We need a robot vacuum that also mops, sold only through our own web shop to people with hard floors, rugs, pets and raised thresholds. Plan on 200,000 a year. It has to turn between chair legs 400 mm apart, get under furniture with 100 mm of room, climb a 35 mm step and drive at 0.25 m/s. It should sweep right into a corner and mop up to the skirting, on one side at least. Wet pads must stay clear of carpet up to 8 mm deep. For deeper carpet it must be able to leave them at the station. A child or a dog leaning on top mustn't break it.

Keep it under 5.5 kg. It runs on 14.4 V, draws 75 W at most, lasts three hours on a charge in quiet mode, and pulls 25 kPa with the inlet shut. It carries 0.15 kg of dust (250 ml) and 70 ml of water, since the station empties and refills it. That station is already designed: two contacts 72 mm apart and 54 mm above the floor, 20 V at 2 A; two guide pins 77 mm apart with the water nozzle midway, all 31 mm up. It sucks the dust out from below through a 30 x 14 mm opening, 128 mm in from the robot's back and 2 mm left of centre.

It travels by parcel, so in its carton it has to survive a 1 m drop, and the battery must pass UN 38.3. The robot itself must meet IEC 60335-2-2. Most of our returns are tangled or worn parts, so owners should be able to change brushes, rollers, pads and filter at home without tools.

## Design

## What the floor plan and the step ask

With dust and water the robot weighs about 4.9 kg, or 48 N. Three demands shape it: a 400 mm turning space with clean corners, a lidar that must see over the lid yet pass under 100 mm, and a step half as high as a 70 mm wheel.

| Choice | Option | Result |
|---|---|---|
| Plan | Square nose | 309 wide over the wheel modules, it may reach only 127 ahead of the axle to turn within 400 mm; battery and caster take 159 |
| | **Round, with swinging brush** | Turns in 376 mm, over the mop pads |
| Lidar | Fixed turret | 111 mm high: stuck at 100 |
| | **Sinking turret** | 89 mm when down |
| Step | Bigger wheels | Meeting a 35 mm edge at 45° takes a wheel of 239 mm |
| | **Two swinging legs** | Lift the robot by 39 mm |
| Mops | Two fixed pads | Leave 49 mm dry beside the wall |
| | **Right pad swings out** | Its edge passes the body's side by 2.5 mm |

## Reaching the corner

With the bumper against both walls, the corner is 105 mm from the stowed side brush, whose tufts reach 76. A 50 mm arm swings the brush out by 53°, and the distance falls to 69. The right mop swings 61° on a 56 mm arm.

Both arms are pushed out through a torsion spring. With the pad at rest, a blow of 0.2 N m / 56 mm = 3.6 N at the mop's axis starts to fold the arm back, which spares its gearbox. The floor's drag on the spinning pad, 0.17 N m, turns the arm the same way and leaves only 0.03 N m.

## Climbing on legs

Each 62 mm leg pivots on the wheel's axis and carries a 24 mm roller. Upright, it holds its pivot at 62 + 12 = 74 mm, which lifts the robot by 39 mm. The sprung wheel arm drops by 35 mm meanwhile, so the tyre hangs only 4 mm above the floor until the step's edge pushes it up.

The legs first swing past the centre of mass. The robot sits back on a tail roller, 11° nose up, and drives its nose over the edge. The legs then swing back on rollers locked by one-way clutches and vault the wheels up. The robot stays sat back only if the centre of mass lies less than about 40 mm ahead of the axle, and tips back unaided from its nose-down pose only if that is less than about 10 mm, which is to be measured on the first robots. The caster can push down by 14 mm, which raises the nose and helps the robot tip back.

At the drive's 3.5 N m peak the leg's teeth carry 3.5 / 0.04 = 88 N. On a 4 mm face of module 1 that is about 63 MPa, which leaves acetal no margin, so pinion and sector are sintered steel. The glass-filled nylon leg bends at about 3.5 N m / 270 mm³ = 13 MPa.

## A turret that gives way

Two springs hold the turret up. The lead screw's nut only draws it down, so under a hand it sinks 22 mm, flush with the lid, and lands on the battery bay's roof without loading the gearmotor.

## Mops that lift and come off

One motor both spins and lifts each mop. Forward, the last gear drives the spindle. Backward, a one-way clutch holds the spindle's guide, and a ramp raises the pad 10.5 mm to a level dwell. A further 2.5 mm draws the spindle off the disc's magnet, and the disc drops.

## Drives: needed against given

Wheels, mops and side brush share a motor size and the first three gears.

| Drive | Needs | Gets, after losses |
|---|---|---|
| Wheel | Carpet drag of a fifth of the weight: 10 N x 35 mm / 2 = 0.17 N m | 7 mN m x 58.7: 0.3 N m |
| Leg | 24 N x 58 mm = 1.4 N m as the roller meets the floor | 0.6 N m x 80/26: 1.7 N m |
| Mop spin | 4 N x friction 1 x 42 mm = 0.17 N m | 0.22 N m |
| Arm swing | Up to 0.4 N m of spring | 0.12 N m x 4: 0.43 N m |
| Turret | Two springs at 6.2 N | 25 N |
| Caster lift | 48 N x 40/130 = 15 N | 25 N |
| Rollers | To be measured | 0.08 N m, 5 N at the rim |
| Side brush | To be measured | 0.15 N m, 2 N at the tips |

The lift screws, M4 x 0.7, hold without a brake. Each wheel runs on a 686 ball bearing, and under load its arm rests on a ribbed abutment in the frame, which leaves the pivot mainly the wheel's overhang to bear. Sealed bearings carry the rollers' driven ends.

## Materials and processes

At 200,000 a year tools pay for themselves, and nearly everything is moulded. That asks for draft, walls of about 1.5 to 3 mm, and side cores only where a hole or a hook can't follow the pull.

| Pieces | Material | Process |
|---|---|---|
| Chassis, deck, lid, bumper, bottom cover | PC-ABS V0 | Injection moulded |
| Gear cases, frames, legs, forks | PA6-GF30 | Injection moulded |
| Most gears, small wheels | Acetal | Injection moulded |
| Turret carrier, mop discs, roller hood | ABS | Injection moulded |
| Bin; tank | Clear PC; PP | Injection moulded; tank welded |
| Leg and swing pinions, leg sectors | Stainless steel | Sintered |
| Axles, pins, mop spindles | C10C steel | Cold headed |
| Spindle guides | O1 tool steel | Metal moulded, hardened, ground |
| Wheel tyres; rear roller's fins | TPE; TPU | Injection moulded |
| Gaskets, silencer | Foam | Die cut |
| Turret cap | Aluminium | Blanked, anodised |

Bought in: motors, lidar, blower, battery, pump, filter, camera, sensors, bearings, clutches and screws.

## Wires and water

One main board over the battery takes every cable. Cables run under the deck, with slack at the turret and the arms. Silicone hoses lead from tank to pump and on to a nozzle over each pad; the right nozzle swings with its mop. The tank's vent is also its overflow, and drains on to the left pad.

## Building and opening it

Gear cases, wheel modules, roller unit and turret are built on the bench. The chassis takes lift motors and rods, then mop drives, wheel modules, brush, fan and tank. Roller unit and battery go in from below, under the bottom cover. Board, turret, deck and bumper follow.

The owner lifts the magnetic lid to reach the bin. The roller guard unclips and the pads peel off. The side brush pulls off its gear, whose two acetal prongs hook under the hub. To let go, each bends in by 0.25 mm over a length of 4.1, a strain of 3 x 0.25 x 0.66 / 4.1² = 2.9%. That takes about 7 N a prong, and over hooks at 45° a pull of 2 x 7 x 1.5 = 21 N. A battery change means taking five screws out of the bottom cover. This also frees the roller unit's pivots, but its leads are plugged in under the deck and its bellows is stuck to the bay's roof. The turret is welded shut and changed whole.

## Check against the brief

| Target | Verdict |
|---|---|
| Turn within 400 mm | Met: 376, set by the mop pads, which stand out 13 mm behind the body's round; the side brush's soft tufts reach further and bend aside |
| Under 100 mm | Met: 89, turret down. It has no bump switch of its own and relies on the front line lasers to see low headroom |
| 35 mm step | To be tested; the legs lift the robot by 39, and the edge must push the hanging tyres up by 31 |
| 0.25 m/s | Met: 82 rpm x 220 mm = 0.30 |
| Corner; skirting | On the right side only. Corner met: the tufts reach 76 mm, and 69 are needed. Skirting not shown: the pad passes the side by 2.5 mm unless drag folds its arm, which must be worked out; spinning that pad the other way, with its cam gear mirrored and its clutch turned over, would hold the arm out |
| Pads clear of 8 mm carpet | To be tested: 10.5 mm of lift, less what the wheels sink in |
| Pads left at the station | To be tested |
| Leaning on top | To be tested |
| 5.5 kg | Met: 4.7, or 4.9 full |
| 14.4 V | Met: four cells in series at 3.6 V |
| 75 W | To be tested, with a limit in the controller: at their ratings rollers, mops, side brush and wheels give 13.5 + 3 x 5.1 + 2 x 3.5 = 36 W at their shafts, and at an estimated efficiency of 70% they draw 51. With the blower's 50 that would be 101 W, so the blower is then held to 12 W. That makes 51 + 12 = 63 W, and leaves 12 for the electronics; how well it cleans so is to be tested too. With the mops lifted the other motors draw 37 W, so the blower must be held to 26, a limit that isn't in the model yet |
| Three hours, quiet | To be tested: 92 Wh allows 31 W on average; quiet mode's speeds and total draw have yet to be worked out |
| 25 kPa | To be tested; the blower is rated at 30 |
| 0.15 kg, 250 ml of dust | Met by volume, about 280 ml; filling to be tested |
| 70 ml of water | Met: about 80, of which the pump can draw some 75 |
| Station | Met in place: contacts 72 mm apart, 54 up; pins 77 apart, nozzle midway, all 31 up; dust opening 128 in, 2 left. Charging takes 2 A x 16.8 V = 34 W of the station's 40; whether losses and electronics fit in the rest is to be worked out |
| IEC 60335-2-2, UN 38.3, 1 m drop | To be tested; the carton has still to be designed |
| Changes without tools | Met for rollers, pads and filter, and for the side brush, which comes off at a pull of 21 N where a screw would ask for a screwdriver; its hold against tangled hair and in the drop is to be tested |
| 200,000 a year | To be tested: the processes suit it, but capacity is not yet confirmed |

Two more weak spots. The roller unit's lift cam works only 17 mm from the pivot, so any give in its post costs height: an estimated 8 mm remains at the rear roller and 4 at the front, to be measured on the first mouldings. And the caster, with 6 mm of trail, needs its greased swivel to turn on a wet floor; if it sticks in tests, the fork needs more trail.

design.py (build123d, millimetres) builds the pieces and their assembly, and ends with product, the parts list, where each made piece names the folder of its shop programs. Its other words: bodies: what moves as one, the first standing still; joins: how the copies of a body hold; joints: a tree, each at 0 in the pose drawn; stops: copies that meet at the end of a range; couples: gears, screws, belts and cables; followers: pushed along until they touch; rolls: how it runs on the floor; springs: their two ends; cables: drawn only; order: each copy with the way it comes from, and how far; show: about six seconds of the product at work; along: threaded on before the wire is fixed; bends: pressed aside as the other moves; yearly: how many are made in a year; spec: the ratings, loads, sizes and flows of such a product; drives: what moves each axis; tools: tool points with their payload. Part 1 of 5:

FILE: design.py
"""Robot vacuum and mop with a sinking lidar turret, step legs, twin rollers, a swinging side brush and two lifting mops.
+y is forward, +x the robot's right; the origin lies on the floor under the middle of the axle. Angles count from +x towards +y."""

import functools
import math

from build123d import *


# ---- Moulding
DRAFT = 0.6
SHELL = 3
WALL = 2.5
THIN = 2
LEAD_IN = 0.3
PILOT, BOSS, CLEAR = 2.3, 6.4, 3.2  # for 2.9 thread-forming screws
SMALL_PILOT, SMALL_BOSS, SMALL_CLEAR = 1.75, 4.8, 2.4  # for 2.2 thread-forming screws
ORIGIN = (0, 0)


def at(centre, radius, angle):
    return centre[0] + radius * math.cos(math.radians(angle)), centre[1] + radius * math.sin(math.radians(angle))


def bearing_of(a, b):
    return math.degrees(math.atan2(b[1] - a[1], b[0] - a[0]))


def both(x, y):
    return [(x, y), (-x, y)]


# ---- Body
BELLY = 12
FLOOR = 19
FLOOR_TOP = FLOOR + WALL
SEAM = 55
DECK_TOP = 84.5
DECK_UNDER = DECK_TOP - WALL
TOP = 89
LID_UNDER = TOP - THIN
FRONT_R, REAR_R, LID_R = 166.5, 174.7, 163.6
GAP_Y = -6.5  # where the rear wall slants out from the front wall
SEAM_Y = 11  # where the deck's wall gives way to the chassis's, behind the bumper
RIM_R, RIM_TOP = 171, 27  # the chassis inside the rear wall
HIGH_RIM = (187, 246)  # where it rises to the seam
FLOOR_RIBS = [((-90, 80), (-141, 82)), ((-108, 108), (-116, 116)), ((-66, 105.3), (-72, 118)), ((-72, 118), (-79, 144)), ((-17, 105.3), (-17, 113)), ((17, 105.3), (17, 113)), ((40, 124), (46, 140)),
              ((-92, -124), (-102, -136)), ((-119, -115), (-92, -124)), ((-72, -52), (-126, -52)), ((-36, -114), (36, -114)), ((104, -44), (126, -44))]
DECK_SCREWS = [(-108, 108), (84, 71), *both(155, 4), (76, -140), (-119, -115)]
COVER_SCREWS = [(-110, 82), (-72, 118), (-17, 113), (17, 113), (74, 66.5)]
COVER_R, COVER_SEAT = 146, 17
MAGNETS = [*both(90, 105), *both(90, -105)]
LID_PEGS, DECK_GATE = both(115, -45), (0, 42)
VENT_LOW, VENT_PITCH, VENT_COUNT, VENT_WIDTH = 31, 4.75, 9, 1.9
SIDE_VENT, REAR_VENT = (-45.6, -39.7), (-70.2, -57.8)
SPEAKER_ANGLE, SPEAKER_Z, GRILLE_PITCH, GRILLE_LENGTHS = -14.7, 61, 3.2, (9, 16, 16, 16, 9)
STRIP_ANGLE, STRIP_LENGTH, STRIP_KNEE, STRIP_TOP = -33.3, 86, 22.5, 25.5
STRIP_GROOVE = (72, 1.2, 22)  # length, width, height
PANEL_HALF, PANEL_TOP = 54, 63
NOTCH_WIDTH, NOTCH_Z = 52, 78
CONTACT_X, CONTACT_Z, CONTACT_LENGTH, CONTACT_HEIGHT = 36, 54, 20, 10
PORT_X, PORT_Z, PORT_LENGTH, PORT_HEIGHT = 38.5, 31, 20, 12
PANEL_SCREWS, PANEL_SEAT = both(20, -163.5), 29.5
PANEL_RIBS, PANEL_RIB_SIZE, PANEL_LAP = (-106, -96, -84, -74), (5.5, 1.8), 4  # the deck's ribs behind the panel's top edge: angles, depth and thickness, overlap
HUNG_Z = 73  # camera and speaker hang from the deck
CAMERA_Y, CAMERA_Z, CAMERA_EARS = 152, 63, both(21, 147)
SPEAKER_R, SPEAKER_EAR = 165, 19
DROP_SENSORS = [*both(58, 145), *both(159, -35)]
CARPET_SENSOR = (-100, 95)

# ---- Bumper
BUMPER_CENTRE, BUMPER_R, BUMPER_END, BUMPER_TRAVEL = (0, 1.3), 174.4, -1.5, 4
BUMPER_FOOT, BUMPER_FLANGE, RUB_Z, RUB_R = 16.8, 18.8, 23.5, 175.7
BAND_UNDER, BAND_INNER, BAND_OUTER, RIB_PITCH = 84.8, 159.5, 171.9, 3.3
ARCH_ANGLES, ARCH_TOP = (30.8, 63.2), 39
RUB_ANGLES, RUB_END_R = [(4, 27.5), (66.5, 176)], 20  # the rub strip runs out into the wall on this radius
WINDOW_ANGLE, WINDOW_Z, WINDOW_WIDTH, WINDOW_HEIGHT = 14, 47.5, 32, 34
PANE_WIDTH, PANE_HEIGHT = 76, 22
BUMPER_PIN, BUMPER_YAW = (-24, 157), 0.6  # it slides on this pin and swings about it, so that a blow on a flank drives that end back
BUMPER_GUIDES = [*both(157, 25), BUMPER_PIN]
BUSH_UNDER = 15.4
SPRING_X, SPRING_Y, SPRING_Z = 40, 149, 22.2
FLAG_X, FLAG_SENSOR_Y, FLAG_TRIP = 152, 35.5, 1.5  # a sensor at each end, and the travel that trips it

# ---- Three-stage gear case of wheels, mops and side brush: origin on the motor's face, output towards +x
STAGES = (0.5, 12, 44), (0.6, 12, 48), (0.8, 12, 48)  # module, pinion, wheel
BRUSH_TEETH = 33
SHIFT = 0.3
FIRST_X = STAGES[0][0] * sum(STAGES[0][1:]) / 2
SECOND_X = FIRST_X + STAGES[1][0] * sum(STAGES[1][1:]) / 2
ARM = SECOND_X + STAGES[2][0] * sum(STAGES[2][1:]) / 2
BRUSH_ARM = SECOND_X + STAGES[2][0] * (STAGES[2][1] + BRUSH_TEETH) / 2
CASE_R, END_R, BRUSH_END_R = 15.5, 23, 19
CASE_RIM, CASE_UNDER = -12, -14
UPPER, LOWER = (-7.6, -3.1), (-11.5, -8)  # the two layers of gears
PIN_Z, PIN_LENGTH = -13.1, 12
CASE_SCREWS, BRUSH_CASE_SCREWS = [(5, 13), (5, -13), (39, 17.6), (39, -17.6)], [(5, 12.7), (5, -12.7), (41, 15.3), (41, -15.3)]
MOTOR_HOLES = [(0, 8.5), (0, -8.5)]  # 370 motor and 25 mm gearmotor: M3 on 17
SLEEVE_D, SLEEVE_TOP, SWING_SLEEVE_TOP = 28.8, 27, 33
N20_HOLES = both(4.5, 0)  # N20 gearmotor: M1.6 on 9
SWING_STAGE = STAGES[2]
SWING_DISTANCE = SWING_STAGE[0] * sum(SWING_STAGE[1:]) / 2
SWING_PLATE, SECTOR_Z, SECTOR_TOP, RING_D = 16.5, 19.3, 24.5, 33.4  # heights above the case
SECTOR_TEETH, SECTOR_HUB, SECTOR_EDGE, SECTOR_LUG, SECTOR_KEY = 10, 31, 36.2, (113, 123), (172, 188)  # angles from the middle of the sector's teeth
LINK_R, LINK_WIRE, LINK_PITCH, LINK_START, LINK_WIND, LINK_BEND = 16.2, 1.5, 1.7, 120, 945, 1.5  # the spring between sector and arm
LINK_Z, LINK_TIPS = SECTOR_TOP + 1.3, (20.8, 12.8)  # its lowest wire, and the radii at which its legs end
LINK_TOP, LINK_END = LINK_Z + LINK_PITCH * LINK_WIND / 360, (LINK_START - LINK_WIND) % 360

# ---- Wheels and legs: (y, z) places, and x of the right side's faces
WHEEL_D, WHEEL_WIDTH, TREADS, TYRE_KEYS = 70, 20, 18, 9
AXLE = (0, WHEEL_D / 2)
ARM_TILT, ARM_DROP = 14, 46
ARM_PIVOT = at(AXLE, ARM, ARM_TILT)
FRAME_X, ARM_X, STEP_X, FRAME_RIM = 91, 110, 128, 142.5
FRAME_FOOT, FRAME_ROOF, FRAME_WALL = 22, 78.8, 2.2
LUG_R, LUG_ANGLE, SPRING_POST, ARM_SPRING_X, STOP_R, STOP_D = 23, 68, (-12, 70.5), 104.5, 22, 6
BARB_X, BARB_ROOT, BARB_REACH, BARB_WIDTH, BARB_LAND, BARB_LENGTH = ARM_SPRING_X + 0.7, 1.5, 3.2, 2, 0.8, 2.1  # beside each hook of the arm's spring
LUG_BARB, POST_BARB = 35, 200  # their ways: the windows under them miss the lug's neck and the frame's ear
WHEEL_SWITCH, SWITCH_TURN, SWITCH_CABLE, SWITCH_X, SWITCH_THICK = (35.7, 69), 97, (25, 70), 94, 5.8
SWITCH_PEG, SWITCH_SCREW = at(WHEEL_SWITCH, 3.25, SWITCH_TURN), at(WHEEL_SWITCH, -3.25, SWITCH_TURN)  # D2F switch: two holes on 6.5
LEVER_HINGE, LEVER_WIDTH, LEVER_SWING = (5.2, -4.9), 3, 14  # of the switch's lever, in the switch's own plane
FRAME_SCREWS = [(45, 79.3), (-20, 79.3), (-65, 58), (67.3, 26.3)]
ABUTMENT, ABUTMENT_RIBS = (98, 150), (124, 146)  # angles about the axle
FRAME_EARS, EAR_X, EAR_Z = (-14, 14), 85, 72
FRAME_FEET, FOOT_X, FOOT_Z = (-14, 16), 151, 28
LEG_LENGTH, LEG_HUB_R, LEG_TIP_R, LEG_SWING, LEG_PEGS = 62, 10.5, 8, 120, (14, 25)
LEG_STOP_AT, LEG_STOP_REACH = 18.5, 21  # the rib that ends the swing: along the leg, and out from its middle line
LEG_TIP, LEG_ROLLER_D, LEG_ROLLER_WIDTH, LEG_TYRE = (AXLE[0] - LEG_LENGTH, AXLE[1]), 24, 8, (19, 6.8)  # the tyre's bore and width
LEG_STAGE, LEG_MOTOR_ANGLE = (1, 26, 80), 153
LEG_MOTOR = at(AXLE, LEG_STAGE[0] * sum(LEG_STAGE[1:]) / 2, LEG_MOTOR_ANGLE)
SECTOR_X, LEG_X, LEG_OUT, LEG_BOSS = 133.2, 137.2, 142.2, 142.6
TAIL, TAIL_D, TAIL_SCREWS = (-160, 12), 12, both(14.5, -159)  # the roller that the robot sits back on

# ---- Mops
MOP_X, MOP_Y, DISC_D, DISC_STEP_D, PAD_D, PAD_THICK = 64, -107.5, 121, 102, 125, 5
DISC_HOLES, DISC_HOLE_R, PAD_LOOPS = 40, 56.5, 96
MOP_CASE_Z, MOP_LIFT, MOP_LEAD = 38, 10.5, 40
MOP_FLOAT, MOP_SHED, MOP_DWELL = 1.5, 2.5, 16  # spare travel below the floor, and above the lift to shed the mop; degrees of level track at the lift
MOP_TURN = 360 * MOP_LIFT / MOP_LEAD
MOP_HEADING, LEFT_MOP_HEADING, MOP_SWING, MOP_SWING_MOTOR_ANGLE = 265, 328, 61, 180
MOP_PIVOT, LEFT_MOP_MOTOR = at((MOP_X, MOP_Y), -ARM, MOP_HEADING), at((-MOP_X, MOP_Y), -ARM, LEFT_MOP_HEADING)
MOP_SWING_MOTOR = at(MOP_PIVOT, SWING_DISTANCE, MOP_SWING_MOTOR_ANGLE)
BRACKET_SCREWS = [(29, -39), (32, -66)]
HEX_FOOT, HUB_TOP, CROSS_PIN_Z, COLLAR_TOP, TOWER_TOP = 8.2, 13, 48.5, 53.3, 79
JOURNAL_Z, JOURNAL_D, CUP_Z, CUP_TOP = 24.2, 8, 44, 63.6  # the spindle's guide
MOP_SEAT, MOP_GRIP = 12, 0.05  # the reamed seat round it, and how much larger are the parts in it
SEAL_WIDTH, BUSH_WIDTH, CLUTCH_WIDTH = 3, 2.5, 12  # on its journal: a G8x12x3 seal, and an HF0812 clutch between two bushes
CLUTCH_Z = CUP_Z - BUSH_WIDTH - CLUTCH_WIDTH
NOZZLE, HOOK_TAPE = at((ARM, 0), DISC_HOLE_R, 160), (96, 56, 0.8)  # the nozzle on the case's cover stands over the disc's ring of holes; the tape's outside, bore and thickness
MOP_SPRING_Z = COLLAR_TOP + 0.8

# ---- Side brush
BRUSH_AXIS, TUFT_LENGTH, TUFT_OFFSET, TUFT_ANGLE, TUFT_WIDTH = (113, 92), 73, 12, 82.7, 18
BRUSH_CASE_Z, BRUSH_HEADING, BRUSH_SWING, BRUSH_LIFT, BRUSH_SWING_MOTOR_ANGLE = 27.5, -35, 53, 10, 160
BRUSH_BITE = 1.5  # at work the carrier goes so much lower, and the tufts bend on the floor
BRUSH_SEAT, BRUSH_LEDGE, BRUSH_TIP = -17, -21.1, -22.7  # from the case's top: the foot of the gear's hexagon, the hub's ledge over the hooks, and their tips
BRUSH_PIVOT = at(BRUSH_AXIS, -BRUSH_ARM, BRUSH_HEADING)
BRUSH_SWING_MOTOR = at(BRUSH_PIVOT, SWING_DISTANCE, BRUSH_SWING_MOTOR_ANGLE)
BRUSH_RODS, BRUSH_SCREW, BRUSH_SLEEVE_Z, BRUSH_NUT_Z = [(65, 96), (50, 112)], (68, 80), 30.5, 44

# ---- Turret
TURRET, TURRET_TOP, TURRET_LIFT = (0, 96), 111, 22
TURRET_D, CAP_D, KEY_D, WINDOW_D, COLLAR_D, CHAMFER_D = 67, 62, 36, 62, 71, 79
MICROPHONES = [at(ORIGIN, 27.5, a) for a in (90, 210, 330)]
HEAD_UNDER, RING_UNDER, KEY_UNDER, WINDOW_UNDER, CARRIER_UNDER, KEY_BOARD_Z = 102, 108, 107.7, 86, 78, 104.2
HEAD_SCREWS, LIDAR_SCREWS = [at(ORIGIN, 24, a) for a in (30, 150, 270)], [at(ORIGIN, 23.5, a) for a in (10, 95, 275)]
CABLE_R, CABLE_IN, CABLE_UP = 24.5, 125, 240  # the keys' cable comes in at the front, and rises behind a pillar at the rear
KEYS, TURRET_CABLE, LIDAR_EAR_Z = [(0, 9), (0, -9)], at(ORIGIN, CABLE_R, CABLE_UP), 85
LIDAR_CABLE, KEY_STOPS, KEY_TRAVEL = (4, 16), both(12.5, 0), 0.65
TURRET_RODS, TURRET_SCREW, TURRET_NUT_Z, TURRET_SEAT, TURRET_SLEEVE_Z = both(36, 118), (-52, 115.5), 76, 67, 51.5
CARRIER_FLOOR, PUSHER_PIN = CARRIER_UNDER + 2.3, at(TURRET_SCREW, 11.5, 110)

# ---- Caster and the three lead-screw lifts
CASTER, CASTER_TRAIL, CASTER_D, CASTER_LIFT, CASTER_WELL_D = (0, 136), 6, 24, 14, 46
CASTER_RODS, CASTER_SCREW, CASTER_NUT_Z, CASTER_SLEEVE = both(30, 142), (-43.5, 134), 62.7, (36, 65)
FORK_UNDER, FORK_TOP, CASTER_BOSS = 27.5, 33, 46
LIFT_TOWERS = [(TURRET_SCREW, 50, 180), (CASTER_SCREW, 43.2, 180), (BRUSH_SCREW, 40 - BRUSH_BITE, 0)]  # place, height of the motor's face, way of its lead
ROD_D, ROD_LENGTH, ROD_Z, CASTER_ROD_Z, SLEEVE_BORE, GUIDE_D = 4, 60, 24, 15.5, 4.15, 8.4
SCREW_PITCH, NUT_D, NUT_LENGTH = 0.7, 5, 4  # M4 heat-set insert

# ---- Rollers: (y, z) places
ROLLER_D, ROLLER_X, ROLLER_END = 30, -71.5, 78.5
ROLLERS = [(26, ROLLER_D / 2), (-6, ROLLER_D / 2)]
ROLLER_PIVOT, ROLLER_LIFT, ROLLER_FLOAT = (56, 27), 13, 3  # 13 deg lifts the rollers by 7 and 14; at work their weight lets them sink by up to 3 deg
ROLLER_STAGE, ROLLER_GEARS = (0.6, 13, 60), (0.8, 14, 20, 30)  # module, pinion, wheel; module, pinion, roller gear, idler
REDUCER = (ROLLERS[0][0], ROLLERS[0][1] + ROLLER_GEARS[0] * (ROLLER_GEARS[1] + ROLLER_GEARS[2]) / 2)
ROLLER_MOTOR = at(REDUCER, ROLLER_STAGE[0] * sum(ROLLER_STAGE[1:]) / 2, 42)
IDLER_REACH = [ROLLER_GEARS[0] * (ROLLER_GEARS[3] + n) / 2 for n in ROLLER_GEARS[1:3]]
SPAN = math.dist(REDUCER, ROLLERS[1])
IDLER = at(REDUCER, IDLER_REACH[0], bearing_of(REDUCER, ROLLERS[1]) - math.degrees(math.acos((IDLER_REACH[0] ** 2 + SPAN ** 2 - IDLER_REACH[1] ** 2) / (2 * IDLER_REACH[0] * SPAN))))
ROLLER_MOTOR_HOLES = [at(ROLLER_MOTOR, 8, a) for a in (132, -48)]  # 385 motor: M2.5 on 16
ROLLER_CASE_SCREWS = [(-22, 28), (47.8, 18), (22, 50.5)]
HOOD_X, HOOD_Y, HOOD_RIM, HOOD_TOP = (-73, 81.5), (-24.2, 44.2), 7, 33.2
THROAT_Y, THROAT_HALF = 10, 25
CAM_MOTOR, CAM_R, CAM_THROW, CAM_X = (39, 41), 6.5, 2.2, 83.2
CAM_RIB = (CAM_X + 0.5, CAM_X + 2.5)  # faces of the rib under the cam's post
CAM_SPAN, CAM_PHASE, CAM_TAB = (-50, 100), 53, (8, 10.5)  # its two stops, and its turn from the lowest lift, with the rollers just on the floor
ROLLER_BEARING = (-2.1, 3.5)  # MR128: place in the gear case, width
LATCH_X, LATCH_Z, GUARD_UNDER = (-40, 45), 15, 4.5

# ---- Bays, bin, air and water
BAY_Y, BAY_TOP, WELL_FLOOR = (-32.7, 64), 64, 51.5
BATTERY_X, BATTERY_Y, BATTERY_Z, BATTERY_SIZE = -16.5, 83.6, 14.2, (142, 38, 38)  # eight 18650 cells, 131 long, and an end cap with the socket
BATTERY_TOP = CARRIER_UNDER - TURRET_LIFT
BIN_HALF, BIN_Y, SUMP_X, SUMP_Y, BIN_TOP = 68, (-29.6, 24), 20, -72, 81
DUST_PORT, FLAP_STUDS = (-2, -47), [(8, -58.5), (-12, -58.5)]
BIN_LATCHES, BIN_LEDGE, FINGER_WELLS, WELL_SIZE = [(BIN_HALF, -3), (-BIN_HALF, -24)], 73, [(-16, -13), (-16, -40)], (46, 17, 14)
FILTER_X, FILTER_Z, FILTER_SIZE = -18, 30, (66, 12, 48)
BLOWER, BLOWER_FACE, DUCT_RIM = (-8, 52), 84, 73.75
INLET_SEAT, BIN_SEAL = WELL_FLOOR - 1.3, 2.1  # floor of the inlet gasket's recess; gap that the lid's 3 mm seal fills
BLOWER_SCREWS, DUCT_SCREWS, DUCT_EAR_Z = [at(BLOWER, 18, a) for a in (60, 180, 300)], [(25, -80), (-59, -77.3)], 66
BLOWER_MOUTH, MOUTH_Y, MOUTH_Z = BLOWER[0] + 36, (-BLOWER_FACE - 19, -BLOWER_FACE - 4.6), (BLOWER[1] + 15, BLOWER[1] + 26.5)
EXHAUST_WALL, EXHAUST_FLOOR, EXHAUST_END, SILENCER_R = 1.5, RIM_TOP + 0.5, -37.5, 164.9
TANK_HALF, TANK_Y, TANK_Z, TANK_SCREWS, TANK_OUTLET = 37.5, (-155, -121), (22, 62), both(43, -135), (-24, -138)
PUMP, PUMP_SOCKET, TANK_VENT, OVERFLOW = (-58.5, -145), 11, (-6, -146), (-41, -159.1)  # the overflow runs out on to the left mop
BOARD_Z, BOARD_THICK = 68, 1.6
BOARD_SCREWS = [(-83, 34), (0, 33), (83, 34), (-39, 93), (48, 92), (-121, 81)]
BAY_CABLES, BATTERY_PLUG, PLUG_SEAT = both(27, 32.5), (-82.5, BATTERY_Y), BATTERY_TOP + 3.5
PLUG_HOLE = 9  # passes a two-pin XH or a four-pin ZH plug
PLUG_SCREWS = [(BATTERY_PLUG[0], BATTERY_Y + y) for y in (12, -12)]
PLUG_HEIGHTS = {"PH": 8, "ZH": 5.6}  # upright JST plugs as mated, which leave 4.4 and 6.8 under the deck for their thin wires
SIDE_PLUGS = {"VH": (12, 5), "XH": (8, 3.2)}  # those of the heavy leads lie flat: reach and height of their mouths
PLUGS = {  # on the main board: series, pins, place, turn
    "battery": ("VH", 5, (-78, 88), 180), "blower": ("PH", 8, (-83.5, 65.5), -90), "dock": ("PH", 2, (-122, 91), 90), "left wheel": ("PH", 6, (-83.5, 47), 90),
    "left leg": ("ZH", 5, (-73, 33), 0), "left switch": ("ZH", 2, (-64, 33), 0), "left mop": ("PH", 6, (-53, 33.5), 0), "left rear drop": ("ZH", 3, (-77.3, 40.5), 90),
    "pump": ("ZH", 2, (-41.3, 33), 0), "receiver": ("ZH", 3, (-35, 33.8), 90), "roller": ("XH", 2, (-12, 36.5), -90), "roller cam": ("ZH", 2, (15, 33), 0),
    "mop swing": ("ZH", 2, (35, 33), 0), "speaker": ("ZH", 2, (41.5, 33), 0), "right rear drop": ("ZH", 3, (78, 58.5), 90), "right mop": ("PH", 6, (53, 33.5), 0),
    "right switch": ("ZH", 2, (64, 33), 0), "right leg": ("ZH", 5, (73, 33), 0), "right wheel": ("PH", 6, (83.5, 46), 90), "wall": ("ZH", 4, (84, 58), 90),
    "brush lift": ("ZH", 2, (54, 69), 90), "brush swing": ("ZH", 2, (54, 75.5), 90), "brush": ("PH", 2, (53.5, 83), 90), "right front drop": ("ZH", 3, (46.5, 83), 90),
    "right bump": ("ZH", 3, (39.5, 91), 90), "camera": ("ZH", 4, (-39, 70), 90), "keys": ("ZH", 8, (-39.5, 82), 90), "lidar": ("ZH", 4, (-45, 83), 90),
    "turret lift": ("ZH", 2, (-45.5, 92), 90), "caster lift": ("ZH", 2, (-51, 92), 90), "left bump": ("ZH", 3, (-50.5, 84.5), 90), "left front drop": ("ZH", 3, (-56.5, 91), 90),
    "carpet": ("ZH", 3, (-62, 91), 90)}


# ---------------------------------------------------------------- Outlines
def rect(x0, x1, y0, y1, r=0):
    with BuildSketch() as sketch:
        with Locations(((x0 + x1) / 2, (y0 + y1) / 2)):
            RectangleRounded(abs(x1 - x0), abs(y1 - y0), r) if r else Rectangle(abs(x1 - x0), abs(y1 - y0))
    return sketch.sketch


def rects(width, height, r, *spots, turn=0):
    with BuildSketch() as sketch:
        with Locations(*(spots or [ORIGIN])):
            RectangleRounded(width, height, r, rotation=turn) if r else Rectangle(width, height, rotation=turn)
    return sketch.sketch


def discs(d, *spots):
    with BuildSketch() as sketch:
        with Locations(*(spots or [ORIGIN])):
            Circle(d / 2)
    return sketch.sketch


def ovals(length, width, *spots, turn=0):
    with BuildSketch() as sketch:
        with Locations(*(spots or [ORIGIN])):
            SlotOverall(length, width, rotation=turn)
    return sketch.sketch


def hexagon(flats, spot=ORIGIN):
    with BuildSketch() as sketch:
        with Locations(spot):
            RegularPolygon(flats / 2, 6, major_radius=False)
    return sketch.sketch


def flatted(d, across):
    """A shaft or its bore with one flat."""
    return discs(d) & rect(-d, d, -d, across - d / 2)


def enclosed(edges):
    face = Face(Wire(edges))
    return Sketch([face if face.normal_at().Z > 0 else Face(Wire([e.reversed() for e in reversed(Wire(edges).order_edges())]))])


def polygon(*corners):
    """Corners (x, y), or (x, y, radius), anticlockwise."""
    with BuildSketch() as sketch:
        Polygon(*(c[:2] for c in corners), align=None)
        for x, y, r in (c for c in corners if len(c) > 2):
            fillet(sketch.vertices().sort_by_distance((x, y, 0))[0], r)
    return sketch.sketch


def link(a, ra, b, rb):
    """Two circles and the tangents between them."""
    way, open_ = bearing_of(a, b), math.degrees(math.acos((ra - rb) / math.dist(a, b)))
    return enclosed([Edge.make_three_point_arc(*(at(b, rb, way + k * open_) for k in (-1, 0, 1))), Edge.make_line(at(b, rb, way + open_), at(a, ra, way + open_)),
                     Edge.make_three_point_arc(at(a, ra, way + open_), at(a, ra, way + 180), at(a, ra, way - open_)), Edge.make_line(at(a, ra, way - open_), at(b, rb, way - open_))])


def band(r0, r1, a0, a1, centre=ORIGIN):
    """Part of a ring."""
    arc = lambda r, angles: Edge.make_three_point_arc(*(at(centre, r, a) for a in angles))
    return enclosed([arc(r1, (a0, (a0 + a1) / 2, a1)), Edge.make_line(at(centre, r1, a1), at(centre, r0, a1)), arc(r0, (a1, (a0 + a1) / 2, a0)), Edge.make_line(at(centre, r0, a0), at(centre, r1, a0))])


def grown(outline, by):
    return Sketch([Face(face.outer_wire().offset_2d(by, Kind.INTERSECTION)) for face in outline.faces()])


def teeth(module, count, shift=0.0, first=0.0, only=0):
    """A spur gear with 20 deg involute teeth, one of them at the angle first; with only, a sector of so many teeth."""
    pressure, pitch = math.radians(20), module * count / 2
    base, tip, root = pitch * math.cos(pressure), pitch + module * (1 + shift), pitch - module * (1.25 - shift)
    low, backlash, involute = base if base > root + 0.05 else root, 0.02 if shift > 0 else 0.08, lambda a: math.tan(a) - a
    half = lambda r: math.degrees((math.pi / 2 + 2 * shift * math.tan(pressure) - backlash / module) / count + involute(pressure) - involute(math.acos(base / max(r, base))))
    edges = []
    for k in range(only or count):
        rise, fall = ([at(ORIGIN, r, first + k * 360 / count + side * half(r)) for r in (root, low, (low + tip) / 2, tip)] for side in (-1, 1))
        tooth = [Edge.make_three_point_arc(*rise[1:]), Edge.make_line(rise[3], fall[3]), Edge.make_three_point_arc(*fall[:0:-1])]
        edges += [Edge.make_line(*rise[:2]), *tooth, Edge.make_line(*fall[1::-1])] if low > root else tooth
        edges.append(Edge.make_line(fall[0], ORIGIN if k + 1 == only else at(ORIGIN, root, first + (k + 1) * 360 / count - half(root))))
    return Sketch([Face(Wire(edges + ([Edge.make_line(ORIGIN, edges[0] @ 0)] if only else [])))])


def driven_teeth(module, count):
    """A wheel that has a gap towards its pinion on the -x side."""
    return teeth(module, count, -SHIFT, 180 + 180 / count)


def meshing(turn, count, way, other):
    """How far a gear of other teeth stands turned, if it lies that way from one of count teeth that stands at turn."""
    return way + 180 + 180 / other - (turn - way) * count / other


# ---------------------------------------------------------------- Features, for use inside BuildPart
def drafted(outline, z0, z1, lean=DRAFT):
    """Solids that have the outline at z0 and lean in towards z1."""
    solids = [Solid.extrude(face.moved(Pos(0, 0, z0)), (0, 0, z1 - z0)) for face in outline.faces()]
    neutral = Plane((0, 0, z0), z_dir=(0, 0, z1 - z0))
    return [s.draft([f for f in s.faces() if abs(f.normal_at().Z) < 0.5], neutral, lean) if lean else s for s in solids]


def pad(outline, z0, z1, lean=DRAFT, mode=Mode.ADD):
    add(drafted(outline, z0, z1, lean), mode=mode)


def pocket(outline, z0, z1, lean=DRAFT):
    pad(outline, z0, z1, lean, Mode.SUBTRACT)


def revolved(*profile, angle=360):
    """A profile of (radius, z) turned about Z."""
    return Solid.revolve(Face(Wire.make_polygon([(r, 0, z) for r, z in profile])), angle, Axis.Z)


def lathe(*profile, mode=Mode.ADD):
    add(revolved(*profile), mode=mode)


def bosses(spots, d, z0, z1, lean=DRAFT, tip=0):
    """Round bosses or pegs, of diameter d at z0, with a chamfer of tip at z1."""
    r, way = d / 2 - abs(z1 - z0) * math.tan(math.radians(lean)), math.copysign(1, z1 - z0)
    solid = revolved((0, z0), (d / 2, z0), *([(r, z1 - way * tip), (r - tip, z1)] if tip else [(r, z1)]), (0, z1))
    add([solid.moved(Pos(*spot)) for spot in spots])


def holes(spots, d, z0, z1, lean=0.0, lead=LEAD_IN):
    """Holes from their mouth at z0, which has a lead-in, to z1."""
    r, way = d / 2 - abs(z1 - z0) * math.tan(math.radians(lean)), math.copysign(1, z1 - z0)
    solid = revolved((0, z0), *([(d / 2 + lead, z0), (d / 2, z0 + way * lead)] if lead else [(d / 2, z0)]), (r, z1), (0, z1))
    add([solid.moved(Pos(*spot)) for spot in spots], mode=Mode.SUBTRACT)


def pilots(spots, z0, z1, d=PILOT):
    """Holes for thread-forming screws; only deep ones have draft."""
    deep = abs(z1 - z0) > 8.6
    holes(spots, d + 0.05 * deep, z0, z1, DRAFT * deep)


def posts(spots, z0, z1, cored_from=None):
    """Screw posts from z0 to z1; tall ones are cored out from the far side of the wall that they stand on."""
    way = math.copysign(1, z1 - z0)
    bosses(spots, BOSS + 2 * abs(z1 - z0) * math.tan(math.radians(DRAFT)), z0, z1)
    pilots(spots, z1, z1 - way * 8)
    if cored_from is not None:
        holes(spots, 3.8, cored_from, z1 - way * 10, DRAFT, 0)


def n20_holes(spot, z0, z1, turn=0):
    holes([spot], 4.3, z0, z1, lead=0)
    holes([at(spot, x, turn) for x, _ in N20_HOLES], 1.8, z0, z1, lead=0)


def sideways(plane, outline, z0, z1, lean=1):
    """Side cores: the outline on a plane, drafted from z0 to z1 along its normal."""
    return [solid.moved(plane.location) for solid in drafted(outline, z0, z1, lean)]


def mirrored(part, plane):
    with BuildPart() as other:
        add(part)
        mirror(about=plane, mode=Mode.REPLACE)
    return other.part


RIGHT = Plane.YZ  # sketches in (y, z), looking at the right side
REAR = Plane.XZ  # sketches in (x, z), looking at the rear; its normal is -y
FRONT = Plane((0, 0, 0), x_dir=(-1, 0, 0), z_dir=(0, 1, 0))


# ---------------------------------------------------------------- Gear cases of wheels, mops and side brush
GEAR_PINS = [(FIRST_X, 0), (SECOND_X, 0)]


def gear_case(length, end_r, screws, top=SLEEVE_TOP):
    """The motor's half of a gear case. Its sleeve carries the motor and is the arm's journal."""
    pad(link(ORIGIN, CASE_R, (length, 0), end_r), CASE_RIM, 0)
    pocket(link(ORIGIN, CASE_R - THIN, (length, 0), end_r - THIN), CASE_RIM, -WALL)
    bosses(screws, SMALL_BOSS, -WALL, CASE_RIM)
    pilots(screws, CASE_RIM, -3, SMALL_PILOT)
    bosses([ORIGIN], SLEEVE_D, 0, top, tip=LEAD_IN)
    holes([ORIGIN], 25.2, top, 0, DRAFT, 0.2)
    holes([ORIGIN], 6.6, 0, -WALL)  # pilot of the 370 motor
    holes(MOTOR_HOLES, CLEAR, 0, -WALL, lead=0)
    bosses(GEAR_PINS, 5, -WALL, UPPER[1] + 0.2)
    holes(GEAR_PINS, 2.05, UPPER[1] + 0.2, PIN_Z + PIN_LENGTH + 0.1, lead=0.2)


def link_slot(sector, swing):
    """In a swinging arm's sleeve. The sector's key lies at one end, with room for the whole swing; the spring's leg presses on the other."""
    start = sector + SECTOR_KEY[0]
    pocket(band(11, 16, start - 0.7, sector + SECTOR_KEY[1] + swing + 0.7), SWING_SLEEVE_TOP, SECTOR_Z)
    pocket(band(11, 16, start + 20, sector + LINK_END - 3), SWING_SLEEVE_TOP, LINK_Z)


def gear_cover(outline, screws):
    pad(outline, CASE_RIM, CASE_UNDER)
    bosses(GEAR_PINS, 5, CASE_RIM, LOWER[0] - 0.2)
    holes(GEAR_PINS, 1.98, LOWER[0] - 0.2, PIN_Z, lead=0.2)
    holes(screws, SMALL_CLEAR, CASE_UNDER, CASE_RIM, lead=0)


def pivot_stub(shoulder, end):
    bosses([ORIGIN], 12, CASE_UNDER, shoulder)
    bosses([ORIGIN], 8, shoulder, end, tip=0.5)
    holes([ORIGIN], 4.2, CASE_RIM, end + 1.5, DRAFT, 0)


def barb(peg, way, back, under):
    """Keeps a spring's hook on its peg. It has a ramp for hooking on, and under it a window through the plate for the mould."""
    half, place = BARB_WIDTH / 2, Location((*peg, 0), (0, 0, way))
    ramp = revolved((0, under), (BARB_REACH, under), (BARB_REACH - 0.05, under + BARB_LAND), (BARB_ROOT, under + BARB_LENGTH), (0, under + BARB_LENGTH)).rotate(Axis.Z, 180)
    add((ramp & drafted(rect(0, 2 * BARB_REACH, -half, half), under, under + BARB_LENGTH)[0]).moved(place))
    pocket(rect(BARB_ROOT, BARB_REACH + 1.5, -half - 0.6, half + 0.6).moved(place), back, under)


def make_wheel_case():
    with BuildPart() as case:
        gear_case(ARM, END_R, CASE_SCREWS)
        bosses([(ARM, 0)], 17.4, 0, 6)
        holes([(ARM, 0)], 13.04, 6, 0.8)  # bonded seat of a 686 bearing
        holes([(ARM, 0)], 10.8, 0.8, -WALL, lead=0)
    return case.part


def make_right_arm_cover():
    lug = at(ORIGIN, LUG_R, LUG_ANGLE - 180 - ARM_TILT)
    with BuildPart() as cover:
        gear_cover(link(ORIGIN, CASE_R, (ARM, 0), END_R) + link(ORIGIN, 9, lug, 3.6), CASE_SCREWS)
        pivot_stub(CASE_UNDER - 0.3, FRAME_X + 0.3 - ARM_X)
        bosses([(STOP_R, 0)], STOP_D, CASE_UNDER, FRAME_X + 0.3 - ARM_X, tip=LEAD_IN)
        holes([(STOP_R, 0)], 2.4, CASE_RIM, CASE_UNDER - 3, lead=0)
        bosses([lug], 4, CASE_RIM, ARM_SPRING_X + 4.5 - ARM_X, tip=LEAD_IN)  # the spring's hook goes over this peg
        barb(lug, LUG_BARB - 180 - ARM_TILT, CASE_UNDER, BARB_X - ARM_X)
        bosses([(ARM, 0)], 9, CASE_RIM, LOWER[0] - 0.3)
        holes([(ARM, 0)], 4.15, LOWER[0] - 0.3, CASE_UNDER)
    return cover.part


def make_left_arm_cover():
    return mirrored(make_right_arm_cover(), Plane.XZ)


def make_mop_case():
    top = TOWER_TOP - MOP_CASE_Z
    with BuildPart() as case:
        gear_case(ARM, END_R, CASE_SCREWS, SWING_SLEEVE_TOP)
        link_slot(MOP_SWING_MOTOR_ANGLE - MOP_SWING / 2 - MOP_HEADING, MOP_SWING)
        bosses([(ARM, 0)], 24.2, 0, top, tip=1)
        bosses([(ARM, 0)], 23, -WALL, UPPER[1] + 0.2)
        holes([(ARM, 0)], 20.2, UPPER[1] + 0.2, top - THIN, DRAFT)
        pad(discs(14.2, (ARM, 0)) - discs(10.6, (ARM, 0)), top - THIN, CUP_TOP + 0.3 - MOP_CASE_Z)  # guides the spring, and keeps the spindle's guide down
    return case.part


def make_mop_cover(cored=False):
    """Cored, it is as it leaves the mould, before its seat is reamed."""
    with BuildPart() as cover:
        gear_cover(link(ORIGIN, CASE_R, (ARM, 0), END_R) + link((NOZZLE[0], 12), 4, NOZZLE, 2.6), CASE_SCREWS)
        pivot_stub(CASE_UNDER - 0.5, FLOOR + 0.2 - MOP_CASE_Z)
        bosses([(ARM, 0)], 17.4, CASE_RIM, UPPER[0] - 0.2)
        bosses([(ARM, 0)], 14.7, UPPER[0] - 0.2, CUP_Z - MOP_CASE_Z, tip=LEAD_IN)
        holes([(ARM, 0)], MOP_SEAT - 0.3 * cored, CASE_UNDER, CUP_Z - MOP_CASE_Z, DRAFT * cored, LEAD_IN + 0.15 * cored)  # one seat for the seal, the bushes and the whole of the knurled HF0812-R clutch
        bosses([NOZZLE], 3.4, CASE_RIM, CASE_RIM + 5, 2, LEAD_IN)  # the nozzle swings with the mop
        bosses([NOZZLE], 3.4, CASE_UNDER, FLOOR + 0.2 - MOP_CASE_Z, 2)
        holes([NOZZLE], 1.5, FLOOR + 0.2 - MOP_CASE_Z, CASE_RIM + 5, DRAFT, 0)
    return cover.part


def make_mop_bush():
    with BuildPart() as bush:
        pad(discs(MOP_SEAT + MOP_GRIP) - discs(JOURNAL_D + 0.06), 0, BUSH_WIDTH, 0)
    return bush.part


def make_brush_case():
    with BuildPart() as case:
        gear_case(BRUSH_ARM, BRUSH_END_R, BRUSH_CASE_SCREWS, SWING_SLEEVE_TOP)
        link_slot(BRUSH_SWING_MOTOR_ANGLE - BRUSH_SWING / 2 - BRUSH_HEADING, BRUSH_SWING)
        holes([(BRUSH_ARM, 0)], 4.2, -WALL, 0)
    return case.part


def make_brush_cover():
    with BuildPart() as cover:
        gear_cover(link(ORIGIN, CASE_R, (BRUSH_ARM, 0), BRUSH_END_R), BRUSH_CASE_SCREWS)
        holes([(BRUSH_ARM, 0)], 5, CASE_RIM, CASE_UNDER, lead=0.1)
    return cover.part


def make_motor_pinion():
    with BuildPart() as pinion:
        pad(teeth(*STAGES[0][:2], SHIFT) - discs(1.94), *UPPER, 0)
    return pinion.part


def make_first_gear():
    with BuildPart() as gear:
        pad(driven_teeth(STAGES[0][0], STAGES[0][2]), UPPER[1], UPPER[0] + 0.5, 0)
        pad(teeth(*STAGES[1][:2], SHIFT), UPPER[0] + 0.5, LOWER[0], 0)
        pocket(discs(17) - discs(6), UPPER[1], UPPER[1] - 2, 3)
        holes([ORIGIN], 2.15, UPPER[1], LOWER[0])
    return gear.part


def make_second_gear():
    with BuildPart() as gear:
        pad(driven_teeth(STAGES[1][0], STAGES[1][2]), *LOWER, 0)
        pad(teeth(*STAGES[2][:2], SHIFT), LOWER[1], UPPER[1], 0)
        pocket(discs(23) - discs(7), LOWER[0], LOWER[0] + 1.5, 3)
        holes([ORIGIN], 2.15, LOWER[0], UPPER[1])
    return gear.part


def final_gear(count, hub_d):
    pad(driven_teeth(STAGES[2][0], count), *UPPER, 0)
    pocket(discs(STAGES[2][0] * count - 7) - discs(hub_d), UPPER[0], UPPER[0] + 2.2, 3)


def make_wheel_gear():
    with BuildPart() as gear:
        final_gear(STAGES[2][2], 10)
        bosses([ORIGIN], 9.6, UPPER[0], LOWER[0] - 0.1)
        bosses([ORIGIN], 8.3, UPPER[1], 0.7)
        holes([ORIGIN], 4.94, 0.7, LOWER[0] - 0.1)
    return gear.part


def make_brush_gear():
    with BuildPart() as gear:
        final_gear(BRUSH_TEETH, 6.4)
        bosses([ORIGIN], 7, UPPER[1], -WALL - 0.2)
        bosses([ORIGIN], 4, -WALL - 0.2, -0.3, tip=LEAD_IN)
        bosses([ORIGIN], 6, UPPER[0], CASE_RIM + 0.2)
        bosses([ORIGIN], 4.8, CASE_RIM + 0.2, CASE_UNDER - 0.5, 0)
        pad(hexagon(4.1), CASE_UNDER - 0.5, BRUSH_SEAT, 0)
        prongs = revolved((0, BRUSH_TIP), (1.5, BRUSH_TIP), (2, BRUSH_LEDGE - 0.7), (2, BRUSH_LEDGE - 0.25), (1.7, BRUSH_LEDGE + 0.05), (1.7, BRUSH_SEAT + 0.5), (0, BRUSH_SEAT + 0.5))
        add(prongs & drafted(rect(-3, 3, -1.1, 1.1), BRUSH_TIP - 1, BRUSH_SEAT + 1, 0)[0])  # they hook under the hub, which pulls off by hand; slides in the mould form the hooks
        pocket(rect(-0.5, 0.5, -2, 2), BRUSH_TIP, BRUSH_SEAT, 0)
        holes([ORIGIN], 1.9, -0.3, CASE_RIM, DRAFT, 0)
    return gear.part


def make_right_cam_gear():
    """The mop's last gear. Forward, its two walls drive the spindle's cross pin. Backward, its two ramps lift the pin on to a level dwell,
    where the motor's encoder halts it and the spring can't turn it back; only a further, counted turn climbs the short ramps that shed the mop."""
    inner, outer, foot, degrees = 7.6, 9.35, CROSS_PIN_Z - MOP_CASE_Z - 1.68, 360 / MOP_LEAD
    level = MOP_LIFT + 0.4  # the round pin sits deeper on the level than on the slope
    low, dwell = -MOP_FLOAT * degrees, level * degrees
    high = MOP_TURN + MOP_DWELL + MOP_SHED * degrees  # low and high: where the pin meets the walls
    section = lambda a, h: Wire.make_polygon([(*at(ORIGIN, r, a), z) for r, z in ((inner, -1), (outer, -1), (outer - 0.24, foot + h), (inner + 0.24, foot + h))])
    track = lambda a0, a1, h0, rise: Solid.make_loft([section(a0 + k * (a1 - a0) / 12, h0 + rise * k * (a1 - a0) / 12) for k in range(13)])
    tracks = track(low - 12, dwell, (low - 12) / degrees, 1 / degrees), track(dwell, dwell + MOP_DWELL, level, 0), track(dwell + MOP_DWELL, high + 12, level, 1 / degrees)
    with BuildPart() as gear:
        final_gear(STAGES[2][2], 20)
        bosses([ORIGIN], 19.3, UPPER[1], 0)
        holes([ORIGIN], 14.9, UPPER[0], 0, DRAFT)
        with PolarLocations(0, 2):
            for solid in tracks:
                add(solid)
            pad(band(inner - 0.1, outer + 0.15, high + 9.3, low + 170.3), -1, foot + MOP_LIFT + MOP_SHED + 3.4)
    return gear.part


def make_left_cam_gear():
    return mirrored(make_right_cam_gear(), Plane.XZ)


def make_swing_sector():
    """Free on the arm's sleeve. It swings the arm out through a spring, and draws it in by its key."""
    module, _, count = SWING_STAGE
    under = SECTOR_Z + 1.5
    with BuildPart() as sector:
        pad(discs(RING_D) + band(15, LINK_TIPS[0], *SECTOR_LUG), SECTOR_TOP, under)
        bosses([ORIGIN], SECTOR_HUB, under, SECTOR_Z)
        pad(teeth(module, count, -SHIFT, (1 - SECTOR_TEETH) * 180 / count, only=SECTOR_TEETH), SECTOR_TOP, under, 0)
        pocket(discs(SLEEVE_D - 0.1) - band(12.8, 16, *SECTOR_KEY), SECTOR_Z, SECTOR_TOP)
        bosses([link_spot(LINK_START, LINK_TIPS[0] - 1.6, LINK_BEND - LINK_WIRE / 2 - 1.4)], 2.8, SECTOR_TOP, LINK_Z + 1.6, 0, LEAD_IN)  # the spring's outer leg bears on this post
    return sector.part


def link_spot(angle, radius, aside):
    return at(at(ORIGIN, radius, angle), aside, angle + 90)


def make_link_spring():
    """A left-hand torsion spring, with one leg bent out and one bent in."""
    r, (outer, inner) = LINK_WIRE / 2, LINK_TIPS
    with BuildPart() as spring:
        lathe((LINK_R - r, LINK_Z - r), (LINK_R + r, LINK_Z - r), (LINK_R + r, LINK_TOP + r), (LINK_R - r, LINK_TOP + r))
        for angle, aside, z, tip in ((LINK_START, LINK_BEND, LINK_Z + 0.02, outer), (LINK_END, -LINK_BEND, LINK_TOP - 0.02, inner)):
            with BuildSketch(Plane((*link_spot(angle, LINK_R, aside), z), z_dir=(*at(ORIGIN, 1, angle), 0))):
                Circle(r)
            extrude(amount=tip - LINK_R)
    return spring.part


def make_swing_pinion():
    with BuildPart() as pinion:
        pad(teeth(*SWING_STAGE[:2], SHIFT) - flatted(3.05, 2.55), SECTOR_Z + 1.1, SECTOR_TOP - 0.1, 0)
    return pinion.part

# ---------------------------------------------------------------- Wheels and legs
def make_wheel():
    rim_d, face = WHEEL_D - 10, WHEEL_WIDTH + 0.5
    with BuildPart() as wheel:
        bosses([ORIGIN], rim_d + 0.2, face, 1.5, tip=0.6)
        bosses([ORIGIN], rim_d + 2.2, face, face - 1)  # the flange and the keys hold the tyre
        with PolarLocations(0, TYRE_KEYS):
            pad(rect(rim_d / 2 - 1, rim_d / 2 + 0.9, -1, 1), face - 0.5, 3)
        pocket(discs(rim_d - 4.5), face, 16.5, 20)
        pocket(discs(rim_d - 4.5), 1.5, 14)
        pad(discs(22.6) - discs(18.4), 14, 2)  # labyrinth round the bearing's boss
        bosses([ORIGIN], 11, 14, 7)
        bosses([ORIGIN], 8.2, 7, 5.9)
        with PolarLocations(0, 6):
            pad(rect(10.5, rim_d / 2 - 1.5, -0.8, 0.8), 14, 5)
        holes([ORIGIN], 6.2, 5.9, 11.2, DRAFT, 0)
        holes([ORIGIN], 5.94, 16.5, 11.2)
    return wheel.part


def make_tyre():
    middle, step = 1 + WHEEL_WIDTH / 2, 360 / TREADS
    with BuildPart() as tyre:
        for side, phase in ((1, 0), (-1, step / 2)):
            blocks = [band(WHEEL_D / 2 - 3, WHEEL_D / 2, phase + k * step - 6.5, phase + k * step + 6.5) for k in range(TREADS)]
            pad(discs(WHEEL_D - 4.4) + blocks, middle, middle + side * WHEEL_WIDTH / 2)
        holes([ORIGIN], WHEEL_D - 11.2, 1 + WHEEL_WIDTH, 1, DRAFT, 0)  # stretched 2% on to the rim
        holes([ORIGIN], WHEEL_D - 7.7, 1 + WHEEL_WIDTH, WHEEL_WIDTH - 0.5, DRAFT, 0)
        with PolarLocations(0, TYRE_KEYS):
            pocket(rect(WHEEL_D / 2 - 7, WHEEL_D / 2 - 4.7, -1.05, 1.05), WHEEL_WIDTH, 2.8)
    return tyre.part


def headed(*steps):
    """A cold-headed pin from its tip up: (diameter, from, to) for each step."""
    with BuildPart() as pin:
        lathe(*headed_profile(*steps))
    return pin.part


def headed_profile(*steps):
    points = [point for d, z0, z1 in steps for point in ((d / 2, z0), (d / 2, z1))]
    (r0, z0), (r1, z1) = points[0], points[-1]
    return [(0, z0), (r0 - LEAD_IN, z0), (r0, z0 + LEAD_IN), *points[1:-1], (r1, z1 - LEAD_IN), (r1 - LEAD_IN, z1), (0, z1)]


AXLE_STEPS = (4, CASE_UNDER, LOWER[0] - 0.1), (5, LOWER[0] - 0.1, 0.8), (6, 0.8, 16.5), (9.5, 16.5, 18.5)
LEG_PIN_STEPS = (5, -15.6, -9.5), (6, -9.5, 0), (9.5, 0, 1.6)
TIP_JOURNAL = LEG_ROLLER_WIDTH + 0.4
SWIVEL_STEPS = (5, -22, 0), (8.5, 0, 1.5)
CASTER_AXLE_STEPS = (3, -21.5, 0), (5.5, 0, 1)
SPINDLE_STEPS = (5.7, HEX_FOOT, HUB_TOP + 0.5), (6, HUB_TOP + 0.5, COLLAR_TOP - 2), (10, COLLAR_TOP - 2, COLLAR_TOP), (4, COLLAR_TOP, COLLAR_TOP + 3)
CLIP_GROOVE = FORK_UNDER - CASTER_BOSS - 0.1


def make_axle():
    return headed(*AXLE_STEPS)


def make_leg_pin():
    return headed(*LEG_PIN_STEPS)


def tip_pin_steps(stock=0.0):
    """Its journal runs in an HFL0408 clutch, with stock for grinding."""
    return (3.5, -TIP_JOURNAL - 5.2, -TIP_JOURNAL), (4 + 2 * stock, -TIP_JOURNAL, 0), (7, 0, 1.2)


def make_tip_pin():
    return headed(*tip_pin_steps())


def make_caster_axle():
    return headed(*CASTER_AXLE_STEPS)


def frame_outlines(inset=0.0):
    """The deep shell round the wheel and its arm, and the shallow one round leg and pinion. Inset ones are open below."""
    foot = FRAME_FOOT
    deep = polygon((-40, foot), (64, foot), (73.6, 42, 10), (73.6, FRAME_ROOF, 12), (-20.9, FRAME_ROOF), (-40, 45.7, 8))
    shallow = polygon((-60, foot), (0, foot), (0, FRAME_ROOF), (-54, FRAME_ROOF, 10), (-64.5, 66, 10), (-64.5, 46, 10))
    if inset:
        return grown(deep, -inset) + rect(-40 + inset, 62.6, foot - 3, foot + inset + 0.01), grown(shallow, -inset) + rect(-58.17, -inset, foot - 3, foot + inset + 0.01)
    return deep, shallow


def slotted_ear(x, z0, root, tip, screw):
    """A flat ear along the mould's pull, with an open slot for its screw; x across, z0 its underside."""
    way = math.copysign(1, tip - root)
    pad(rect(x - 5, x + 5, z0 - 0.05, z0 + WALL + 0.05), root, tip, 0.5)
    pocket(rect(x - 1.65, x + 1.65, z0 - 1, z0 + WALL + 1), tip, screw - way * 1.6)


@functools.cache
def make_right_frame():
    """Dust cover and inner bearing of the wheel module; x is the robot's y, y its z, z its x."""
    (deep, shallow), (deep_room, shallow_room) = frame_outlines(), frame_outlines(FRAME_WALL)
    plate, slot, stops = FRAME_X + WALL, STOP_D + 0.1, (180 + ARM_TILT - 2, 180 + ARM_TILT + ARM_DROP)  # the peg in this slot only ends the drop
    with BuildPart() as frame:
        pad(deep, FRAME_RIM, FRAME_X)
        pad(shallow, FRAME_RIM, STEP_X)
        bosses(FRAME_SCREWS, SMALL_BOSS, FRAME_RIM, FRAME_RIM - 10)
        pocket(deep_room, FRAME_RIM, plate)
        pocket(shallow_room, FRAME_RIM, STEP_X + FRAME_WALL)
        pilots(FRAME_SCREWS, FRAME_RIM, FRAME_RIM - 8.6, SMALL_PILOT)
        pocket(rect(-70, -55, FRAME_FOOT - 3, AXLE[1] + LEG_TIP_R + 0.1), FRAME_RIM, LEG_X - 0.6)  # the stowed leg stops at the top of this notch
        bosses([ARM_PIVOT], 13, plate, ARM_X + CASE_UNDER - 0.5)
        holes([ARM_PIVOT], 8.25, ARM_X + CASE_UNDER - 0.5, FRAME_X)
        pocket(band(STOP_R - slot / 2, STOP_R + slot / 2, *stops, ARM_PIVOT) + discs(slot, *(at(ARM_PIVOT, STOP_R, a) for a in stops)), plate, FRAME_X, 0)
        ribs = [link(at(AXLE, END_R + 1.5, a), 1.1, at(AXLE, 37.9 / math.cos(math.radians(150 - a)), a), 1.1) for a in ABUTMENT_RIBS]
        pad(band(END_R - 0.02, END_R + WALL, *ABUTMENT, AXLE) + ribs, plate, ARM_X - 1)  # takes the wheel's load from the arm's end, above and behind the axle
        pad(link(at(AXLE, END_R + 1.5, 104), 1.1, (SPRING_POST[0] - 2, FRAME_ROOF - 1.8), 1.1), plate, ARM_SPRING_X - 5)
        bosses([SPRING_POST], 4.2, plate, ARM_SPRING_X + 4.5, tip=LEAD_IN)
        barb(SPRING_POST, POST_BARB, FRAME_X, BARB_X)
        bosses([SWITCH_PEG, SWITCH_SCREW], 4, plate, SWITCH_X)
        bosses([SWITCH_PEG], 1.85, SWITCH_X, SWITCH_X + 3, 0, 0.2)
        holes([SWITCH_SCREW], 1.4, SWITCH_X, FRAME_X, lead=0.2)
        holes([SWITCH_CABLE], 6, plate, FRAME_X)  # passes a two-pin ZH plug
        holes([LEG_MOTOR], 7.2, STEP_X, STEP_X + FRAME_WALL)  # pilot of the 25 mm gearmotor
        holes([at(LEG_MOTOR, y, LEG_MOTOR_ANGLE + 90) for _, y in MOTOR_HOLES], CLEAR, STEP_X, STEP_X + FRAME_WALL, lead=0)
        for y in FRAME_EARS:
            slotted_ear(y, EAR_Z, FRAME_X, EAR_X - 3.5, EAR_X)
    return frame.part


def make_left_frame():
    return mirrored(make_right_frame(), Plane.XY)


@functools.cache
def make_right_frame_cover():
    deep, shallow = frame_outlines()
    face, roller_way = FRAME_RIM + WALL, link(LEG_TIP, LEG_ROLLER_D / 2 + 1, at(AXLE, LEG_LENGTH, 200), LEG_ROLLER_D / 2 + 1.5)
    swung = 180 + LEG_SWING
    leg, stop = link(AXLE, LEG_HUB_R, at(AXLE, LEG_LENGTH, swung), LEG_TIP_R), at(AXLE, LEG_STOP_AT, swung)
    with BuildPart() as cover:
        pad(deep + shallow + discs(SMALL_BOSS, *FRAME_SCREWS) - roller_way, FRAME_RIM, face)
        bosses([ARM_PIVOT], RING_D + 0.6, FRAME_RIM, ARM_X + 0.3)  # bears the arm's sleeve; its end keeps the arm on its stub
        holes([ARM_PIVOT], SLEEVE_D + 0.3, ARM_X + 0.3, face, DRAFT)
        holes(FRAME_SCREWS, SMALL_CLEAR, face, FRAME_RIM, lead=0)
        bosses([AXLE], 10, face, 149)
        holes([AXLE], 4.96, FRAME_RIM, 149)
        pad(link(stop, THIN / 2, at(stop, LEG_STOP_REACH, swung + 90), THIN / 2) - leg, FRAME_RIM, LEG_X)  # past centre the leg rests on this rib, its sector still in mesh
        for y in FRAME_FEET:
            slotted_ear(y, FOOT_Z, face, FOOT_X + 3.5, FOOT_X)
    return cover.part


def make_left_frame_cover():
    return mirrored(make_right_frame_cover(), Plane.XY)


def make_leg():
    thick = LEG_OUT - LEG_X
    with BuildPart() as leg:
        pad(link(ORIGIN, LEG_HUB_R, (LEG_LENGTH, 0), LEG_TIP_R), 0, thick)
        pocket(link((11, 0), 7, (LEG_LENGTH - 10, 0), 5) - discs(13), thick, WALL, 2)
        bosses([(x, 0) for x in LEG_PEGS], 4.04, 0, SECTOR_X - LEG_X + 0.2, 0, LEAD_IN)
        holes([ORIGIN], 6.15, 0, thick)
        bosses([(LEG_LENGTH, 0)], 9, thick, LEG_BOSS - LEG_X)
        holes([(LEG_LENGTH, 0)], 3.46, LEG_BOSS - LEG_X, 0, lead=0.15)
    return leg.part


def make_leg_sector():
    module, _, count = LEG_STAGE
    pegs = [(-x, 0) for x in LEG_PEGS]
    with BuildPart() as sector:
        pad(teeth(module, count, 0, LEG_MOTOR_ANGLE - 27.5 * 360 / count, only=30) + link(ORIGIN, 10, pegs[1], 6) + band(5, 27, 150, 180), 0, LEG_X - SECTOR_X, 0)
        pocket(discs(6.15) + discs(4, *pegs) + discs(10, *(at(ORIGIN, 25, a) for a in (54, 84, 114, 144))), 0, LEG_X - SECTOR_X, 0)
    return sector.part


def make_leg_pinion():
    with BuildPart() as pinion:
        pad(teeth(*LEG_STAGE[:2]) - flatted(4.05, 3.55), 0, 6, 0)
    return pinion.part


def make_leg_roller():
    """On a one-way clutch: it rolls forward freely, and grips the floor when the leg pushes back."""
    rim, width = LEG_TYRE[0] / 2 + 0.2, LEG_ROLLER_WIDTH
    with BuildPart() as roller:
        lathe((0, 0), (5.7, 0), (5.8, 5.5), (7.9, 5.5), (8, 0), (rim - 0.5, 0), (rim - 0.08, 0.5), (rim, width - 1), (rim + 1, width - 1), (rim + 0.95, width), (0, width))
        holes([ORIGIN], 7.94, width, 0)  # seat of a knurled HFL0408 clutch
    return roller.part


def make_leg_tyre():
    with BuildPart() as tyre:
        pad(discs(LEG_ROLLER_D) - discs(LEG_TYRE[0]), 0, LEG_TYRE[1], 0)
    return tyre.part


@functools.cache
def tail_fork_blank():
    y, z = TAIL
    with BuildPart() as fork:
        pad(ovals(2 * TAIL_SCREWS[0][0] + 6, 6, (0, TAIL_SCREWS[0][1])) + rects(22.4, 16, 2, (0, y + 1)), FLOOR, FLOOR - THIN)
        pocket(rects(15, 10, 0.5, (0, y)), FLOOR - THIN, FLOOR)
        for side in (1, -1):
            pad(rect(side * 7.5, side * 10.93, y - 3.5, y + 3.5), FLOOR - THIN, z - 3.2)
        holes(TAIL_SCREWS, SMALL_CLEAR, FLOOR - THIN, FLOOR, lead=0)
    return fork.part


def tail_fork_pins(side):
    return sideways(RIGHT, discs(2.98, TAIL), side * 12.5, side * 7, 0)


def make_tail_fork():
    with BuildPart() as fork:
        add(tail_fork_blank())
        add(tail_fork_pins(1) + tail_fork_pins(-1), mode=Mode.SUBTRACT)
    return fork.part


def make_tail_roller():
    half = [(1.6, 7.2), (3, 7.2), (3.05, 6.5), (5, 6.5), (5.7, 3.4)]
    with BuildPart() as roller:
        lathe(*half, (TAIL_D / 2, 0), *((r, -z) for r, z in reversed(half)))
    return roller.part


# ---------------------------------------------------------------- Mops
def make_spindle():
    with BuildPart() as spindle:
        lathe(*headed_profile(*SPINDLE_STEPS))
        pocket(discs(8) - hexagon(5), HEX_FOOT, HUB_TOP + 0.5, 0)
        with Locations((0, 0, CROSS_PIN_Z)):
            Cylinder(1.24, 8, rotation=(0, 90, 0), mode=Mode.SUBTRACT)
    return spindle.part


def make_spindle_guide(stock=0.0):
    """Its journal runs in bushes and clutch, with stock for grinding. Its slots hold the cross pin from turning, and let it rise."""
    floor = CUP_Z + 1.3
    with BuildPart() as guide:
        bosses([ORIGIN], JOURNAL_D + 2 * stock, CUP_Z, JOURNAL_Z, 0.3 if stock else 0, 0.2 + stock / 3)
        bosses([ORIGIN], 14, CUP_Z, CUP_TOP, 0.3)
        holes([ORIGIN], 10.7, CUP_TOP, floor, 0.3, 0)
        pocket(rects(16, 2.95, 0), CUP_TOP, floor, 0.3)
        holes([ORIGIN], 6.32, floor, JOURNAL_Z, 0.3)
    return guide.part
